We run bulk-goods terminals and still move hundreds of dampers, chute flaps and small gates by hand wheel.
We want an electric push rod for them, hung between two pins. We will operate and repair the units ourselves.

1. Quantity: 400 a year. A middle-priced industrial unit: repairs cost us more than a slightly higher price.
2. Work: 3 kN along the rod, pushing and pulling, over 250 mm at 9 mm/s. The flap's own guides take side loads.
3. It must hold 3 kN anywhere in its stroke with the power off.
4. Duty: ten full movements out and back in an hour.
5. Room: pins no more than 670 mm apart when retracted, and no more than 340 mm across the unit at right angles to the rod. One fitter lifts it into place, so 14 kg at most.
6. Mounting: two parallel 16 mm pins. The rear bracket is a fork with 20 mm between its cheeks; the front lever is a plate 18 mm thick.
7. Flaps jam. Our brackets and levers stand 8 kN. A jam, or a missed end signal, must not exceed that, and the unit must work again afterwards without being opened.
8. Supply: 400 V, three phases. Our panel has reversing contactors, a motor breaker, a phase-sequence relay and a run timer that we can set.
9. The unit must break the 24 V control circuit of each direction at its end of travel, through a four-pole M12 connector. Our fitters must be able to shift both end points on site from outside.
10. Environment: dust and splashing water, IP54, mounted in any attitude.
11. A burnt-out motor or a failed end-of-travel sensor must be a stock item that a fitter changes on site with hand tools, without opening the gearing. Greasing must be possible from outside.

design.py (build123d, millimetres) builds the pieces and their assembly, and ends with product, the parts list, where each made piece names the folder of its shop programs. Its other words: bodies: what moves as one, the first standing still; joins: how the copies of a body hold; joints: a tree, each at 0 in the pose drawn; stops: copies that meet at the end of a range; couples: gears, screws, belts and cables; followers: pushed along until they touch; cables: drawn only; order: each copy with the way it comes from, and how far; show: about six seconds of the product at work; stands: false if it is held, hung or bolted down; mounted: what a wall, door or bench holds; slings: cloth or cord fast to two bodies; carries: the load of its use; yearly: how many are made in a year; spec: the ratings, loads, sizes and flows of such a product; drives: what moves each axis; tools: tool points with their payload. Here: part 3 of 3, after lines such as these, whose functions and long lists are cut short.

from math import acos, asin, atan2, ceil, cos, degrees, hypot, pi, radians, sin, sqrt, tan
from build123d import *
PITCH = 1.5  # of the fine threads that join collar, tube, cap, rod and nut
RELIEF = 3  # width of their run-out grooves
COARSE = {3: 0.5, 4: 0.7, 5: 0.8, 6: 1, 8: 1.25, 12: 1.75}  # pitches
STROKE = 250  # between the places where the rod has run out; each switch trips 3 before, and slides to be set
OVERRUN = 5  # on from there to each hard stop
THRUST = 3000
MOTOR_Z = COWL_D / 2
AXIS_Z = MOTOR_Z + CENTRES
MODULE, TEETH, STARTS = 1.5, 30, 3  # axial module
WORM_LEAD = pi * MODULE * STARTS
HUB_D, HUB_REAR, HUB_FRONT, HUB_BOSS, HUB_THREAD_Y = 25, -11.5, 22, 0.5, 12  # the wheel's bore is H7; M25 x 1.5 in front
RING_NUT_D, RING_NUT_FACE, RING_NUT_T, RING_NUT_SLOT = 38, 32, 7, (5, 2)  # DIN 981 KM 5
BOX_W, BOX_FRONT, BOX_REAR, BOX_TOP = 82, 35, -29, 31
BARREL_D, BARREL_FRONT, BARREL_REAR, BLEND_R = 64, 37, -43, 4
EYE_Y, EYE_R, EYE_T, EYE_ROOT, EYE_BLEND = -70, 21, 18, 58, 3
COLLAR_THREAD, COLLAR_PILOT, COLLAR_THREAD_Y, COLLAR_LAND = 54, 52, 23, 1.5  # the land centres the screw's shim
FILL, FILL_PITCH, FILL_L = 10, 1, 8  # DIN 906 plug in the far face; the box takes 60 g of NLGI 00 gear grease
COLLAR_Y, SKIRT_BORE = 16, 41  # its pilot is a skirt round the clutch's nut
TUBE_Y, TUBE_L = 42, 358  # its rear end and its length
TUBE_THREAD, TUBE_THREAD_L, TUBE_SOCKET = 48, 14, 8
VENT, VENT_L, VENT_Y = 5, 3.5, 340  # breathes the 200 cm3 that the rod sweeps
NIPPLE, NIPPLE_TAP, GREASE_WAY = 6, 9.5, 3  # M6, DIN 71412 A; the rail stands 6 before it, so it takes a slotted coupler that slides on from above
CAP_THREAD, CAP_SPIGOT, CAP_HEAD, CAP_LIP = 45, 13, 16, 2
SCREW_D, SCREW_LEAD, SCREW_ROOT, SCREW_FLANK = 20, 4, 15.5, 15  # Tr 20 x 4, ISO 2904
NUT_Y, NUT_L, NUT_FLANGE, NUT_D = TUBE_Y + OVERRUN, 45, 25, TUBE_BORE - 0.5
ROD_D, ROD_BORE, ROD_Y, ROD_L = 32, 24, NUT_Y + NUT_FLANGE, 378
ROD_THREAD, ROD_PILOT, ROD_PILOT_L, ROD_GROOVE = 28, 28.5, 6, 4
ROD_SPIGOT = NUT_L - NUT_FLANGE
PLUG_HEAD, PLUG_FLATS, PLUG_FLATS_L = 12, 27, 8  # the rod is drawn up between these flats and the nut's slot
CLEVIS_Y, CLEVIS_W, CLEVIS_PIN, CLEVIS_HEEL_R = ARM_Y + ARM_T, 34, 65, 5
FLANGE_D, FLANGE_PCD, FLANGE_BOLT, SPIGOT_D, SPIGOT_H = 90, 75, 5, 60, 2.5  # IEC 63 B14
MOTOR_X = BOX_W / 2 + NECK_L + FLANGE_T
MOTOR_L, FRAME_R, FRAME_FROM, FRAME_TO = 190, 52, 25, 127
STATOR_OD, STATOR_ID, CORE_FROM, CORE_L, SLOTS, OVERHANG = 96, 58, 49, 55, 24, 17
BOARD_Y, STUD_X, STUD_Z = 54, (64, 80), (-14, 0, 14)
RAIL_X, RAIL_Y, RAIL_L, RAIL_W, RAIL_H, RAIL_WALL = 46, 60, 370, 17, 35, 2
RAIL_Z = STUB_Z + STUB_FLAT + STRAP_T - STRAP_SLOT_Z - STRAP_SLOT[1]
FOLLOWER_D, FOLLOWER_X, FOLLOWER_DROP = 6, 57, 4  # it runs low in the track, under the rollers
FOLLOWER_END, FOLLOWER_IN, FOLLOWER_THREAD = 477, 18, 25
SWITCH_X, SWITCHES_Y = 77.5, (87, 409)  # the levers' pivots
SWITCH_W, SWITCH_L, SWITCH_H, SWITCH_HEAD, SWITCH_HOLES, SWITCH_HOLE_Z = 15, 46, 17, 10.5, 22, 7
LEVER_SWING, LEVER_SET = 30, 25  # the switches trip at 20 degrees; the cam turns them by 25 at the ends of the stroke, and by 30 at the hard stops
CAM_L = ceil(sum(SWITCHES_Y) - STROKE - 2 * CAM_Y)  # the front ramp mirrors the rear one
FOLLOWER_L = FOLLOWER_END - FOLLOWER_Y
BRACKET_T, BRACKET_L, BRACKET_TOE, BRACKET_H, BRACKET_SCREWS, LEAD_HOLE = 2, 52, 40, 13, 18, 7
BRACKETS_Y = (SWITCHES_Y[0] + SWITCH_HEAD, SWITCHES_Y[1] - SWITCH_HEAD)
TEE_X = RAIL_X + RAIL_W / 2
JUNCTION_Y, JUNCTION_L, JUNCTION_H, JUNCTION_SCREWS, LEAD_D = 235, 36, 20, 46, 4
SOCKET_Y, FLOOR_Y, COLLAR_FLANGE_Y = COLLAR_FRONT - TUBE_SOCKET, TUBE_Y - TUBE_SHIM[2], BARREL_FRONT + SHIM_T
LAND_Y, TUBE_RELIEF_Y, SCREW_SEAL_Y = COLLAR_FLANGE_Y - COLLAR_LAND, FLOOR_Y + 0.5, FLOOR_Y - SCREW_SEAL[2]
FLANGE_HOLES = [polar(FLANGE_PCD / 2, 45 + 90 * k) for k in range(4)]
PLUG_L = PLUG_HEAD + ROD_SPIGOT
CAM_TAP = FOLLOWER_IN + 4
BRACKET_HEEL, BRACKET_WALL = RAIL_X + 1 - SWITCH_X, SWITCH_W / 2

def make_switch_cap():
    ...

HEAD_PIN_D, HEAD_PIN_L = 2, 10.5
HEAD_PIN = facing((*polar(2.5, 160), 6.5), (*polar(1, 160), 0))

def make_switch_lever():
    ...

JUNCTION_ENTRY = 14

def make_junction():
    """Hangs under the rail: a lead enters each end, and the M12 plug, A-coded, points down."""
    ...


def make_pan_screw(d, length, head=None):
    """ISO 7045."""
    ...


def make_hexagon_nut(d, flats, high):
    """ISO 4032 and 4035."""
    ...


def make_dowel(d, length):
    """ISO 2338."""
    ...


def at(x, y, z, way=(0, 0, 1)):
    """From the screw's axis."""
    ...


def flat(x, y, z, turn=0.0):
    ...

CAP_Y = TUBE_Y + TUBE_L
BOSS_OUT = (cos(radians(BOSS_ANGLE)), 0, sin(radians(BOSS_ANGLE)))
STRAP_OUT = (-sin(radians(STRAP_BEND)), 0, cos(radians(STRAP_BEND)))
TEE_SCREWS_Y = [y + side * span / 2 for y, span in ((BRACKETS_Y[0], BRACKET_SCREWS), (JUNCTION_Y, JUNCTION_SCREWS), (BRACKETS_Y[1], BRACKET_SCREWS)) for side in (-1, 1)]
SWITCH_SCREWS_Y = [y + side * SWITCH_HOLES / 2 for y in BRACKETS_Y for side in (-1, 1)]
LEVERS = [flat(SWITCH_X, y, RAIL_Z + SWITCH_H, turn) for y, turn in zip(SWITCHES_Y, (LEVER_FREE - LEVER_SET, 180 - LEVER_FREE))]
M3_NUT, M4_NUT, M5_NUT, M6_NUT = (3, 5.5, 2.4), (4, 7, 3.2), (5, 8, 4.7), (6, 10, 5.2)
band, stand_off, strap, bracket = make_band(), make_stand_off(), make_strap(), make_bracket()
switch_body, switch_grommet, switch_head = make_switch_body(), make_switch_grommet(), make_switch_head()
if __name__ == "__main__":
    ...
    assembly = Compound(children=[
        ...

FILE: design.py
        *[flat(SWITCH_X, y, RAIL_Z) * bracket for y in BRACKETS_Y],  # Switch bracket
        *[flat(TEE_X, y, RAIL_Z + RAIL_WALL, 90) * make_hexagon_nut(*M4_NUT) for y in TEE_SCREWS_Y],  # Slot nut
        *[at(TEE_X, y, RAIL_Z - BRACKET_T, (0, 0, -1)) * make_pan_screw(4, 8) for y in TEE_SCREWS_Y],  # Slot screw
        *[flat(SWITCH_X, y, RAIL_Z, turn) * switch_body for y, turn in zip(BRACKETS_Y, (0, 180))],  # Switch body
        at(SWITCH_X, BRACKETS_Y[0] + SWITCH_L / 2, RAIL_Z + SWITCH_HOLE_Z, (0, 1, 0)) * make_switch_cap(),  # Switch cap-1
        *[flat(SWITCH_X, y, RAIL_Z) * switch_grommet for y in BRACKETS_Y],  # Switch grommet
        *[place * switch_head for place in LEVERS],  # Switch head
        *[place * make_switch_lever() for place in LEVERS],  # Switch lever
        *[place * HEAD_PIN * make_dowel(HEAD_PIN_D, HEAD_PIN_L) for place in LEVERS],  # Switch pin
        *[at(SWITCH_X + BRACKET_WALL + BRACKET_T, y, RAIL_Z + SWITCH_HOLE_Z, (1, 0, 0)) * make_pan_screw(3, 20) for y in SWITCH_SCREWS_Y],  # Switch screw
        *[at(SWITCH_X - SWITCH_W / 2, y, RAIL_Z + SWITCH_HOLE_Z, (-1, 0, 0)) * make_hexagon_nut(*M3_NUT) for y in SWITCH_SCREWS_Y],  # Switch nut
        flat(TEE_X, JUNCTION_Y, RAIL_Z) * make_junction(),  # Junction box-1
    ])


# ---- The product
def made(folder, material, finish, *threads):
    return {"folder": folder, "material": material, "finish": finish, **({"threads": list(threads)} if threads else {})}


def thread(male, d, pitch, z0, z1, x=0, y=0):
    return {"male": male, "d": d, "pitch": pitch, "from": [x, y, z0], "to": [x, y, z1]}


def unit(name, material, finish, grams, **more):
    return {"bought": name, "material": material, "finish": finish, "grams": grams, **more}


def copies(name, count):
    return [f"{name}-{k + 1}" for k in range(count)]


def put(what, way, travel, **more):
    return {"put": what if isinstance(what, list) else [what], "from": list(way), "travel": travel, **more}


def group(name, first, *steps):
    return {"group": name, "steps": [{"put": first if isinstance(first, list) else [first]}, *steps]}


def lead(d, finish, *points):
    return {"d": d, "finish": finish, "through": [["frame", list(point), list(way)] for point, way in points]}


MOTOR_NAME = "IEC induction motor 63 B14, 0.18 kW, 1350 rpm, 230/400 V, 0.62 A, IP55"
TAPER_NAME = "taper roller bearing 30202, 15 x 35 x 11.75"
SWITCH_NAME = "roller lever limit switch, spring return, trips at 20 degrees, 60 overtravel, 1 NC, 250 V 3 A, IP65"
SILVER, BALL_STEEL = "#c3c8cc paint", "bearing steel 100Cr6"
RIGHT, LEFT, FORE, AFT, ABOVE, BELOW = (1, 0, 0), (-1, 0, 0), (0, 1, 0), (0, -1, 0), (0, 0, 1), (0, 0, -1)
MOTOR_FIXED = ["Motor frame-1", "Motor front shield-1", "Motor rear shield-1", "Motor stator-1", "Motor winding-1", *copies("Motor bearing outer", 2), "Motor cowl-1",
               "Motor terminal lid-1", "Motor terminal board-1", "Motor terminals-1", "Motor gland-1", "Motor rating plate-1", "Motor screws-1"]
MOTOR_TURNING = ["Motor rotor-1", "Motor fan-1", *copies("Motor bearing inner", 2)]
RATIO = TEETH / STARTS
SPEED = 1350 / 60 / RATIO * SCREW_LEAD


def switch_lead(k, way):
    """From the grip under a switch, in under the rail, and along it to the junction box."""
    y, z, bend = BRACKETS_Y[k], AXIS_Z + RAIL_Z, 3 * LEAD_D + 0.5
    end = JUNCTION_Y - way * (JUNCTION_L / 2 - 5.5)
    return lead(LEAD_D, "black rubber", ((SWITCH_X, y, z + 2.5), BELOW), ((SWITCH_X, y, z - 3), BELOW), ((SWITCH_X - bend, y, z - 3 - bend), LEFT),
                ((SWITCH_X - 2 * bend, y + way * bend, z - 3 - bend), (0, way, 0)), ((TEE_X, end - way * 25, z - JUNCTION_ENTRY), (0, way, 0)), ((TEE_X, end, z - JUNCTION_ENTRY), (0, way, 0)))


def winding_lead(row, z, finish):
    """From the end winding up through the frame's window to a stud."""
    x, top, side = MOTOR_X + CORE_FROM - 4.5, BOARD_Y + 13, 5.5 * row * (1 if z <= 0 else -1)
    start = (((STATOR_OD - 10) / 2) ** 2 - (z + side) ** 2) ** 0.5
    return lead(1.6, finish, ((x, start + 0.3, MOTOR_Z + z + side), FORE), ((x, top - 6, MOTOR_Z + z + side), FORE), ((x + 6, top, MOTOR_Z + z + side), RIGHT),
                *([((MOTOR_X + STUD_X[0] + 2, top, MOTOR_Z + z + side), RIGHT)] if row else []), ((MOTOR_X + STUD_X[row] - 2, top, MOTOR_Z + z), RIGHT))


product = {
    "name": "Electric push rod, L layout, 3 kN, 250 mm stroke",
    "yearly": 400,
    "pieces": {
        "Housing": made("housing", "aluminium A356", "aluminium", {"male": False, "d": COLLAR_THREAD, "pitch": PITCH, "from": [0, COLLAR_THREAD_Y, 0], "to": [0, BARREL_FRONT - COLLAR_LAND, 0]}),
        "Cover": made("cover", "mild steel S235", "zinc steel"),
        "Nameplate": made("nameplate", "aluminium 5052-H32", "#16150f paint"),
        "Collar": made("collar", "aluminium 6061-T6", "aluminium", thread(True, COLLAR_THREAD, PITCH, COLLAR_THREAD_Y - COLLAR_Y, LAND_Y - RELIEF - COLLAR_Y),
                       thread(False, TUBE_THREAD, PITCH, TUBE_RELIEF_Y + RELIEF - COLLAR_Y, SOCKET_Y - COLLAR_Y)),
        "Motor adapter": made("motor_adapter", "aluminium 6061-T6", "aluminium"),
        "Worm": made("worm", "case-hardening steel 16MnCr5", "polished steel"),
        "Worm shim": made("worm_shim", "steel DC01", "steel"),
        "Screw shim": made("screw_shim", "steel DC01", "steel"),
        "Clutch hub": made("clutch_hub", "steel C45", "steel", thread(True, HUB_D, PITCH, HUB_THREAD_Y, HUB_FRONT)),
        "Clutch plate": made("clutch_plate", "steel C45", "steel"),
        "Lead screw": made("lead_screw", "steel C45", "steel"),
        "Travelling nut": made("travelling_nut", "phosphor bronze", "bronze", thread(True, ROD_THREAD, PITCH, NUT_FLANGE + ROD_PILOT_L + ROD_GROOVE, NUT_L)),
        "Tip stop": made("tip_stop", "steel C45", "steel"),
        "Tip guide": made("tip_guide", "acetal (POM)", "white plastic"),
        "Push rod": made("push_rod", "steel C45", "chrome", thread(False, ROD_THREAD, PITCH, ROD_PILOT_L + ROD_GROOVE + 1, ROD_SPIGOT + 1),
                         thread(False, ROD_THREAD, PITCH, ROD_L - ROD_SPIGOT - 1, ROD_L - ROD_PILOT_L - ROD_GROOVE - 1)),
        "Rod plug": made("rod_plug", "free-cutting steel 11SMnPb30", "zinc steel", thread(True, ROD_THREAD, PITCH, PLUG_HEAD + ROD_PILOT_L + ROD_GROOVE, PLUG_L)),
        "Clevis": made("clevis", "steel C45", "#101114 paint"),
        "Outer tube": made("outer_tube", "mild steel S235", "#dde3e8 paint", thread(True, TUBE_THREAD, PITCH, 0, TUBE_THREAD_L - RELIEF),
                           thread(False, CAP_THREAD, PITCH, TUBE_L - CAP_SPIGOT - 1, TUBE_L)),
        "Grease boss": made("grease_boss", "mild steel S235", "#dde3e8 paint"),
        "Key strip": made("key_strip", "steel C45", "steel"),
        "Guide cap": made("guide_cap", "free-cutting steel 11SMnPb30", "zinc steel", thread(True, CAP_THREAD, PITCH, -CAP_SPIGOT, -RELIEF)),
        "Guide bush": made("guide_bush", "phosphor bronze", "bronze"),
        "Follower arm": made("follower_arm", "mild steel S235", "zinc steel"),
        "Follower rod": made("follower_rod", "mild steel S235", "zinc steel", thread(True, FOLLOWER_D, 1, 0, FOLLOWER_IN), thread(True, FOLLOWER_D, 1, FOLLOWER_L - FOLLOWER_THREAD, FOLLOWER_L)),

        "Cam slider": made("cam_slider", "acetal (POM)", "white plastic", {"male": False, "d": FOLLOWER_D, "pitch": 1, "from": [FOLLOWER_X - RAIL_X, CAM_L - CAM_TAP, -FOLLOWER_DROP],
                                                                           "to": [FOLLOWER_X - RAIL_X, CAM_L, -FOLLOWER_DROP]}),
        "Rail": made("rail", "aluminium 6063-T6", "aluminium"),
        "Band clamp": made("band_clamp", "mild steel S235", "#1c222c paint"),
        "Stand-off": made("stand_off", "mild steel S235", "#1c222c paint"),
        "Rail strap": made("rail_strap", "mild steel S235", "zinc steel"),
        "Switch bracket": made("switch_bracket", "mild steel S235", "zinc steel"),
        "Motor frame": unit(MOTOR_NAME, "aluminium", SILVER, 590),
        "Motor front shield": unit(MOTOR_NAME, "aluminium", SILVER, 300, threads=[{"male": False, "d": FLANGE_BOLT, "pitch": 0.8, "from": [0, y, z], "to": [10, y, z]} for y, z in FLANGE_HOLES]),
        "Motor rear shield": unit(MOTOR_NAME, "aluminium", SILVER, 165),
        "Motor stator": unit(MOTOR_NAME, "electrical steel M400-50A", "dark steel", 1480),
        "Motor winding": unit(MOTOR_NAME, "copper", "copper", 450),
        "Motor rotor": unit(MOTOR_NAME, "steel C45", "steel", 1080),
        "Motor bearing outer": unit(MOTOR_NAME, BALL_STEEL, "steel", 26),
        "Motor bearing inner": unit(MOTOR_NAME, BALL_STEEL, "steel", 11),
        "Motor fan": unit(MOTOR_NAME, "PP", "black plastic", 30),
        "Motor cowl": unit(MOTOR_NAME, "steel DC01", SILVER, 170),
        "Motor terminal lid": unit(MOTOR_NAME, "aluminium", SILVER, 65),
        "Motor terminal board": unit(MOTOR_NAME, "bakelite", "#2f6fb5 plastic", 11),
        "Motor terminals": unit(MOTOR_NAME, "brass", "brass", 16),
        "Motor gland": unit(MOTOR_NAME, "PA6", "black plastic", 5),
        "Motor rating plate": unit(MOTOR_NAME, "aluminium", "#14171c paint", 2),
        "Motor screws": unit(MOTOR_NAME, "steel", "zinc steel", 30),  # all of the motor's own screws and rivets as one piece
        "Taper cup": unit(TAPER_NAME, BALL_STEEL, "ground steel", 18),
        "Taper cone": unit(TAPER_NAME, BALL_STEEL, "ground steel", 32),
        "Tip bearing outer": {"bought": "BEARING 6000"},  # ball bearings are drawn as two rings, taper ones without their cage
        "Tip bearing inner": {"bought": "BEARING 6000"},
        "Hub bearing outer": {"bought": "BEARING 6804"},
        "Hub bearing inner": {"bought": "BEARING 6804"},
        "Worm wheel": unit("throated worm wheel of CuSn12, module 1.5, 30 teeth, for a right-hand worm of 3 starts and 18 pitch diameter, 12 wide, bore 25 H7", "phosphor bronze", "bronze", 123),
        "Clutch spring": unit("disc spring EN 16983 series B, 50 x 25.4 x 2, 3.4 high when free", "spring steel 51CrV4", "phosphated, dark grey", 22.9),
        "Clutch nut": unit("slotted shaft nut DIN 981 KM 5, M25 x 1.5", "steel", "steel", 30, threads=[thread(False, HUB_D, PITCH, 0, RING_NUT_T)]),
        "Cone washer": unit("small washer ISO 7092 13 x 20 x 2, 300 HV", "steel", "steel", 2.8),
        "Tube shim": unit("shim ring 35 x 45 x 1.5, steel, DIN 988", "steel", "steel", 7.4),
        "Screw seal": unit("rotary shaft seal 20 x 32 x 5, type A, nbr", "rubber NBR", "black rubber", 5),
        "Fill plug": unit("headless screw plug DIN 906 M10 x 1, steel", "mild steel S235", "zinc steel", 3.9, threads=[thread(True, FILL, FILL_PITCH, 0, -FILL_L)]),
        "Bore cap": unit("gearbox end cap seal VK 22 x 4, nbr on a steel cup", "rubber NBR", "black rubber", 2.5),
        "Cover seal": unit("O-ring 60 x 2, NBR 70", "rubber NBR", "black rubber", 0.8),
        "Vent plug": unit("flush breather plug of sintered bronze, M5", "sintered bronze", "bronze", 0.4, threads=[thread(True, VENT, COARSE[VENT], -VENT_L, 0)]),
        "Worm seal": unit("rotary shaft seal 20 x 35 x 7, type A, nbr", "rubber NBR", "black rubber", 10),
        "Wiper": unit("rod wiper with a steel case 32 x 42 x 7, nbr", "rubber NBR", "black rubber", 11),
        "Wheel key": unit("parallel key DIN6885 A 5 x 5 x 20, steel C45", "steel C45", "bright steel", 3.7),
        "Grease nipple": unit("straight cone-head grease fitting, M6 x 1", "zinc steel", "zinc steel", 3.1, threads=[thread(True, NIPPLE, 1, -5.5, 0)]),
        "Boot": unit("sewn rod boot of coated cloth, cuffs 50 and 32, 370 long", "fabric", "#cfd0cc fabric", 45, flexible=True),
        "Large clip": unit("worm-drive hose clip DIN 3017, 40 to 60 x 9", "zinc steel", "zinc steel", 18),
        "Small clip": unit("worm-drive hose clip DIN 3017, 25 to 40 x 9", "zinc steel", "zinc steel", 15),
        "Switch body": unit(SWITCH_NAME, "zinc", "#e4e7ea paint", 42),
        "Switch cap": unit(SWITCH_NAME, "rubber", "black rubber", 1),
        "Switch grommet": unit(SWITCH_NAME, "rubber", "black rubber", 0.2),
        "Switch head": unit(SWITCH_NAME, "PA6", "black plastic", 2),
        "Switch lever": unit(SWITCH_NAME, "stainless steel 304", "steel", 4),
        "Switch pin": unit(SWITCH_NAME, "stainless steel 304", "steel", 0.3),
        "Junction box": unit("sensor junction box, two lead entries, M12 A 4-pole plug, 60 V 4 A, IP67", "PA6", "grey plastic", 20),
        "Rivet": unit("round head grooved pin ISO 8746 2 x 4", "steel", "zinc steel", 0.2),
        "Cover screw": {"bought": "ISO4762 M4x12"},
        "Tie screw": {"bought": "ISO4762 M5x80"},
        "Flange bolt": {"bought": "ISO4017 M5x16"},
        "Lock nut": {"bought": "ISO4035 M12x1"},  # sold in this pitch as DIN 439 B
        "End washer": {"bought": "ISO7089 M8"},
        "End screw": {"bought": "ISO4762 M8x30"},
        "Tube set screw": {"bought": "ISO4026 M4x5"},
        "Strip screw": {"bought": "ISO10642 M4x8"},
        "Strip dowel": {"bought": "ISO2338 3x8"},
        "Rod set screw": {"bought": "ISO4026 M3x3"},
        "Clevis dowel": {"bought": "ISO2338 4x10"},
        "Clevis bolt": {"bought": "ISO4762 M12x35", "finish": "blackened steel"},
        "Band bolt": {"bought": "ISO4762 M5x16"},
        "Band nut": {"bought": "ISO4032 M5"},
        "Strap screw": {"bought": "ISO7045 M4x8"},
        "Rail screw": {"bought": "ISO7045 M3x6"},
        "Follower nut": {"bought": "ISO4032 M6"},
        "Slot nut": {"bought": "ISO4032 M4"},
        "Slot screw": {"bought": "ISO7045 M4x8"},
        "Switch screw": {"bought": "ISO7045 M3x20"},
        "Switch nut": {"bought": "ISO4032 M3"},
    },
    "bodies": {
        "frame": ["Housing-1"],
        "rod": ["Travelling nut-1", "Push rod-1", "Rod plug-1", *copies("Rod set screw", 2), "Clevis dowel-1", "Follower arm-1", "Clevis-1", "Clevis bolt-1", "Small clip-1",
                "Follower rod-1", *copies("Follower nut", 2), "Cam slider-1"],
        # The wheel turns with the screw until the clutch slips; the slip is no joint of its own
        "screw": ["Lead screw-1", "Worm wheel-1", "Clutch hub-1", "Clutch plate-1", "Clutch spring-1", "Clutch nut-1", "Wheel key-1", *copies("Taper cone", 2),
                  "Cone washer-1", *copies("Lock nut", 2), "Tip stop-1", "Tip guide-1", "End washer-1", "End screw-1"],
        "worm": ["Worm-1", "Tip bearing inner-1", "Hub bearing inner-1", *MOTOR_TURNING],
        "rear lever": ["Switch head-1", "Switch lever-1", "Switch pin-1"],
        "front lever": ["Switch head-2", "Switch lever-2", "Switch pin-2"],
    },
    # Every screw, nut and fine thread goes in with thread locker, which also seals those that pass a wall; the band bolts and slot screws,
    # which set the switches, take the weak grade. The adapter's face and the collar's shim take flange sealant. Neither is listed as a join
    "joins": [
        ["Taper cup-1", "Housing-1", "press"], ["Taper cup-2", "Collar-1", "press"], *[[cone, "Lead screw-1", "press"] for cone in copies("Taper cone", 2)],
        ["Hub bearing inner-1", "Worm-1", "press"], ["Tip bearing inner-1", "Worm-1", "press"], ["Bore cap-1", "Housing-1", "press"],
        ["Worm seal-1", "Motor adapter-1", "press"], ["Screw seal-1", "Collar-1", "press"], ["Guide bush-1", "Guide cap-1", "press"], ["Wiper-1", "Guide cap-1", "press"],
        ["Clevis dowel-1", "Clevis-1", "press"], *[[dowel, "Key strip-1", "press"] for dowel in copies("Strip dowel", 2)],
        *[[dowel, "Outer tube-1", "glue"] for dowel in copies("Strip dowel", 2)],  # anaerobic retaining compound for gaps to 0.5, on bare steel, seals their holes in the tube's wall
        *[[rivet, "Housing-1", "press"] for rivet in copies("Rivet", 4)],
        ["Grease boss-1", "Outer tube-1", "weld"],  # a TIG fillet all round
        *[[f"Stand-off-{k}", f"Band clamp-{k}", "weld"] for k in (1, 2)],  # a MIG fillet each side
        *[[band, "Outer tube-1", "clamp"] for band in copies("Band clamp", 2)],
        # Each clip presses a cuff on; the small one holds its cuff on the push rod, which is listed only by the clip's body
        ["Boot-1", "Outer tube-1", "clamp"], ["Large clip-1", "Boot-1", "clamp"], ["Small clip-1", "Boot-1", "clamp"],
    ],
    "joints": [
        {"name": "stroke", "type": "slide", "on": "frame", "moves": "rod", "at": [0, CAP_Y, AXIS_Z], "axis": FORE, "range": [-OVERRUN, STROKE + OVERRUN]},
        {"name": "screw", "type": "hinge", "on": "frame", "moves": "screw", "at": [0, 0, AXIS_Z], "axis": FORE},
        {"name": "motor", "type": "hinge", "on": "frame", "moves": "worm", "at": [0, 0, MOTOR_Z], "axis": RIGHT},
        {"name": "rear switch", "type": "hinge", "on": "frame", "moves": "rear lever", "at": [SWITCH_X, SWITCHES_Y[0], AXIS_Z + RAIL_Z + SWITCH_H], "axis": ABOVE, "range": [LEVER_SET - LEVER_SWING - 2, LEVER_SET]},
        {"name": "front switch", "type": "hinge", "on": "frame", "moves": "front lever", "at": [SWITCH_X, SWITCHES_Y[1], AXIS_Z + RAIL_Z + SWITCH_H], "axis": BELOW, "range": [-2 - LEVER_SWING, 0]},
    ],
    "stops": [
        {"joint": "stroke", "at": -OVERRUN, "between": ["Travelling nut-1", "Tube shim-1"]},
        {"joint": "stroke", "at": STROKE + OVERRUN, "between": ["Travelling nut-1", "Tip stop-1"]},
    ],
    # The motor drives the screw and the screw the rod; they are listed from the rod back, as the axis that is commanded
    "couples": [
        {"follows": "screw", "drive": "stroke", "ratio": -360 / SCREW_LEAD, "between": ["Lead screw-1", "Travelling nut-1"]},
        {"follows": "motor", "drive": "screw", "ratio": RATIO, "between": ["Worm-1", "Worm wheel-1"]},
    ],
    "followers": [{"joint": f"{end} switch", "between": [lever, "Cam slider-1"], "toward": 1} for lever, end in (("Switch lever-1", "rear"), ("Switch lever-2", "front"))],
    "slings": [["Boot-1", "frame", "rod"]],
    # 3 kN asks 5.3 N m of the screw (efficiency 0.36); the motor's rated 1.27 N m x 10 x 0.75 (worm) gives 9.5. The clutch is set on the bench, greased,
    # to slip at 8.5 N m (2 faces x 0.1 x 2.47 kN x 17.3 mm), which is 4.6 kN at the rod: a blocked rod or a hard stop gets neither the motor's stall torque
    # nor the rotor's momentum, and it backs out with less torque than it went in. The throated wheel bears 190 MPa at 3 kN and 240 at the slip
    # (DIN 3996 allows 425). The screw's lead angle of 4 degrees holds at rest behind the clutch; the motor's brake is still to be chosen.
    "drives": [{"joint": "stroke", "by": ["Motor stator-1", "Motor rotor-1"], "rated": THRUST, "peak": 4600, "speed": SPEED, "brake": False}],
    "tools": [{"on": "Clevis-1", "at": [0, CLEVIS_Y + CLEVIS_PIN, AXIS_Z], "payload_kg": 300}],  # pushed or pulled along the rod, never hung across it
    # Power: 400 V, three phases, 0.62 A (2.6 A at the start), from a motor circuit breaker set to 0.65 A and two interlocked reversing contactors
    # in the user's panel, through the gland to studs U1, V1, W1 and the earth terminal in the motor's box. The screw outside that box takes a bonding
    # lead; gearbox and tube are earthed through flange bolts and tie screws. Six leads join the windings to the studs; U2, V2, W2 are linked in star.
    # Control: 24 V DC, 0.2 A, fused at 1 A in the panel, to the M12 plug. Pins 1 and 2 reach the rear switch, pins 3 and 4 the front one, each by a
    # two-core lead. Each opens the coil of its own direction's contactor; the panel's emergency stop drops both coils, and so do its
    # phase-sequence relay and a timer that ends any run after 35 s, so that the clutch never slips for long.
    "cables": [
        switch_lead(0, 1), switch_lead(1, -1),
        *[winding_lead(row, z, finish) for row in (0, 1) for z, finish in zip(STUD_Z, ("red plastic", "yellow plastic", "blue plastic"))],
    ],
    "order": [
        {"put": ["Housing-1"]},
        put(["Tip bearing outer-1", "Tip bearing inner-1"], RIGHT, 80),
        put("Taper cup-1", FORE, 70),
        group("clutch", "Clutch hub-1", put("Worm wheel-1", FORE, 35), put("Clutch plate-1", FORE, 20), put("Clutch spring-1", FORE, 15), put("Clutch nut-1", FORE, 12)),
        group("spindle", "Lead screw-1", put("Taper cone-2", AFT, 75), put("Wheel key-1", RIGHT, 10), put("@clutch", AFT, 65), put("Taper cone-1", AFT, 30),
              put("Cone washer-1", AFT, 18), put("Lock nut-1", AFT, 16), put("Lock nut-2", AFT, 10)),
        put("@spindle", FORE, 80),
        group("collar", "Collar-1", put("Taper cup-2", AFT, 22), put("Screw seal-1", FORE, 30), put("Screw shim-1", AFT, 25)),
        put("@collar", FORE, 340),  # a foil sleeve on the thread guards the seal's lip
        put("Tube shim-1", FORE, 315),
        put("Travelling nut-1", FORE, 305, lead=SCREW_LEAD, at=[0, 0, AXIS_Z]),
        # A bar through the open bottom holds the clutch hub while the end screw is drawn up
        put("Tip stop-1", FORE, 10), put("Tip guide-1", FORE, 15), put("End washer-1", FORE, 10), put("End screw-1", FORE, 35),
        group("worm", "Worm-1", put(["Hub bearing outer-1", "Hub bearing inner-1"], RIGHT, 45)),
        # The worm is wound past the wheel and pressed its last 8, with the tip bearing's inner ring on a sleeve anvil 14 x 10.5 that stands in the open far face
        put("@worm", RIGHT, 80, lead=WORM_LEAD, at=[0, 0, MOTOR_Z]),
        put("Worm shim-1", RIGHT, 40),
        group("adapter", "Motor adapter-1", put("Worm seal-1", RIGHT, 15)),
        group("motor", MOTOR_FIXED + MOTOR_TURNING, put("@adapter", LEFT, 30), put(copies("Flange bolt", 4), LEFT, 20)),
        put("@motor", RIGHT, 40),
        put(copies("Tie screw", 4), LEFT, 95), put("Bore cap-1", LEFT, 10),
        put("Cover seal-1", BELOW, 10), put("Cover-1", BELOW, 10), put(copies("Cover screw", 4), BELOW, 15), put("Fill plug-1", LEFT, 12),
        put("Nameplate-1", ABOVE, 10), put(copies("Rivet", 4), ABOVE, 10),
        # Rod, plug, tube and cap are screwed on tight; the nut turns with the tube, so it starts 40 out
        put("Push rod-1", FORE, 310), put("Rod plug-1", FORE, 25), put(copies("Rod set screw", 2), ABOVE, 10),
        group("strip", "Key strip-1", put(copies("Strip dowel", 2), BELOW, 10)),
        group("tube", "Outer tube-1", put("Grease boss-1", BOSS_OUT, 10), {"put": ["@strip"], "path": [[0, 0, 5], [0, -295, 0]]}, put(copies("Strip screw", 4), BELOW, 12),
              put("Vent plug-1", BELOW, 10), put("Grease nipple-1", BOSS_OUT, 10)),
        group("rear clamp", "Band clamp-1", put("Stand-off-1", BOSS_OUT, 10)),
        group("front clamp", "Band clamp-2", put("Stand-off-2", BOSS_OUT, 10)),
        group("clamped tube", "@tube", put("@rear clamp", AFT, 110), put("@front clamp", FORE, 70), put(copies("Band bolt", 2), RIGHT, 20), put(copies("Band nut", 2), LEFT, 10)),
        put("@clamped tube", FORE, 435),
        put("Tube set screw-1", BELOW, 10),
        group("cap", "Guide cap-1", put("Guide bush-1", FORE, 30), put("Wiper-1", FORE, 10)),
        put("@cap", FORE, 90),
        group("boot", "Boot-1", put("Large clip-1", AFT, 15), put("Small clip-1", FORE, 25)),
        put("@boot", FORE, 115),
        group("switch 1", "Switch bracket-1", put(["Switch body-1", "Switch cap-1", "Switch grommet-1", "Switch head-1", "Switch lever-1", "Switch pin-1"], ABOVE, 20),
              put(["Switch screw-1", "Switch screw-2"], RIGHT, 25), put(["Switch nut-1", "Switch nut-2"], LEFT, 8)),
        group("switch 2", "Switch bracket-2", put(["Switch body-2", "Switch grommet-2", "Switch head-2", "Switch lever-2", "Switch pin-2"], ABOVE, 20),
              put(["Switch screw-3", "Switch screw-4"], RIGHT, 25), put(["Switch nut-3", "Switch nut-4"], LEFT, 8)),
        group("follower", "Cam slider-1", put("Follower rod-1", FORE, 22), put("Follower nut-1", FORE, 25)),
        group("rail", "Rail-1", put(copies("Rail strap", 2), LEFT, 15), put(copies("Rail screw", 2), ABOVE, 10),
              *[put(f"Slot nut-{k}", AFT, round(y - RAIL_Y + 10)) for k, y in zip(range(6, 0, -1), TEE_SCREWS_Y[::-1])],
              put("@follower", FORE, 350), put("@switch 1", RIGHT, 30), put("@switch 2", RIGHT, 30), put("Junction box-1", BELOW, 10), put(copies("Slot screw", 6), BELOW, 12)),
        put("@rail", ABOVE, 60), put(copies("Strap screw", 2), STRAP_OUT, 12),
        # With the band bolts still slack, clevis and arm are turned on the plug's pilot until clevis and eye go on two parallel pins; the clevis bolt then
        # clamps them with 35 kN, which holds 40 N m. The screw's torque goes to the key strip and never reaches them.
        group("clevis", "Clevis-1", put("Clevis dowel-1", AFT, 10)),
        put("Follower arm-1", FORE, 20), put("@clevis", FORE, 15), put("Clevis bolt-1", FORE, 110), put("Follower nut-2", FORE, 15),
    ],
    "show": [{"move": {"stroke": STROKE}, "seconds": 3.5}, {"move": {"stroke": 0}, "seconds": 3.5}],
    "carries": [{"on": ["Clevis-1"], "newtons": THRUST, "way": AFT}],
    "stands": False,
    "mounted": ["Housing-1"],  # it hangs on the user's two pins, through eye and clevis, and swings on them
    "spec": {
        "grams": 10500,
        "volts": 400, "watts": 180, "ip": 54,
        "size": [MOTOR_X + MOTOR_L + BOX_W / 2, CLEVIS_Y + CLEVIS_PIN + CLEVIS_W / 2 - EYE_Y + EYE_R, None],
        "work": [{"drive": "motor", "by": "motor", "out": "stroke", "travel": STROKE, "newtons": THRUST, "rated": 1270}],
        "loads": [{"on": "Clevis-1", "newtons": THRUST, "way": way, "at": [0, CLEVIS_Y + CLEVIS_PIN, AXIS_Z]} for way in (FORE, AFT)],
    },
}
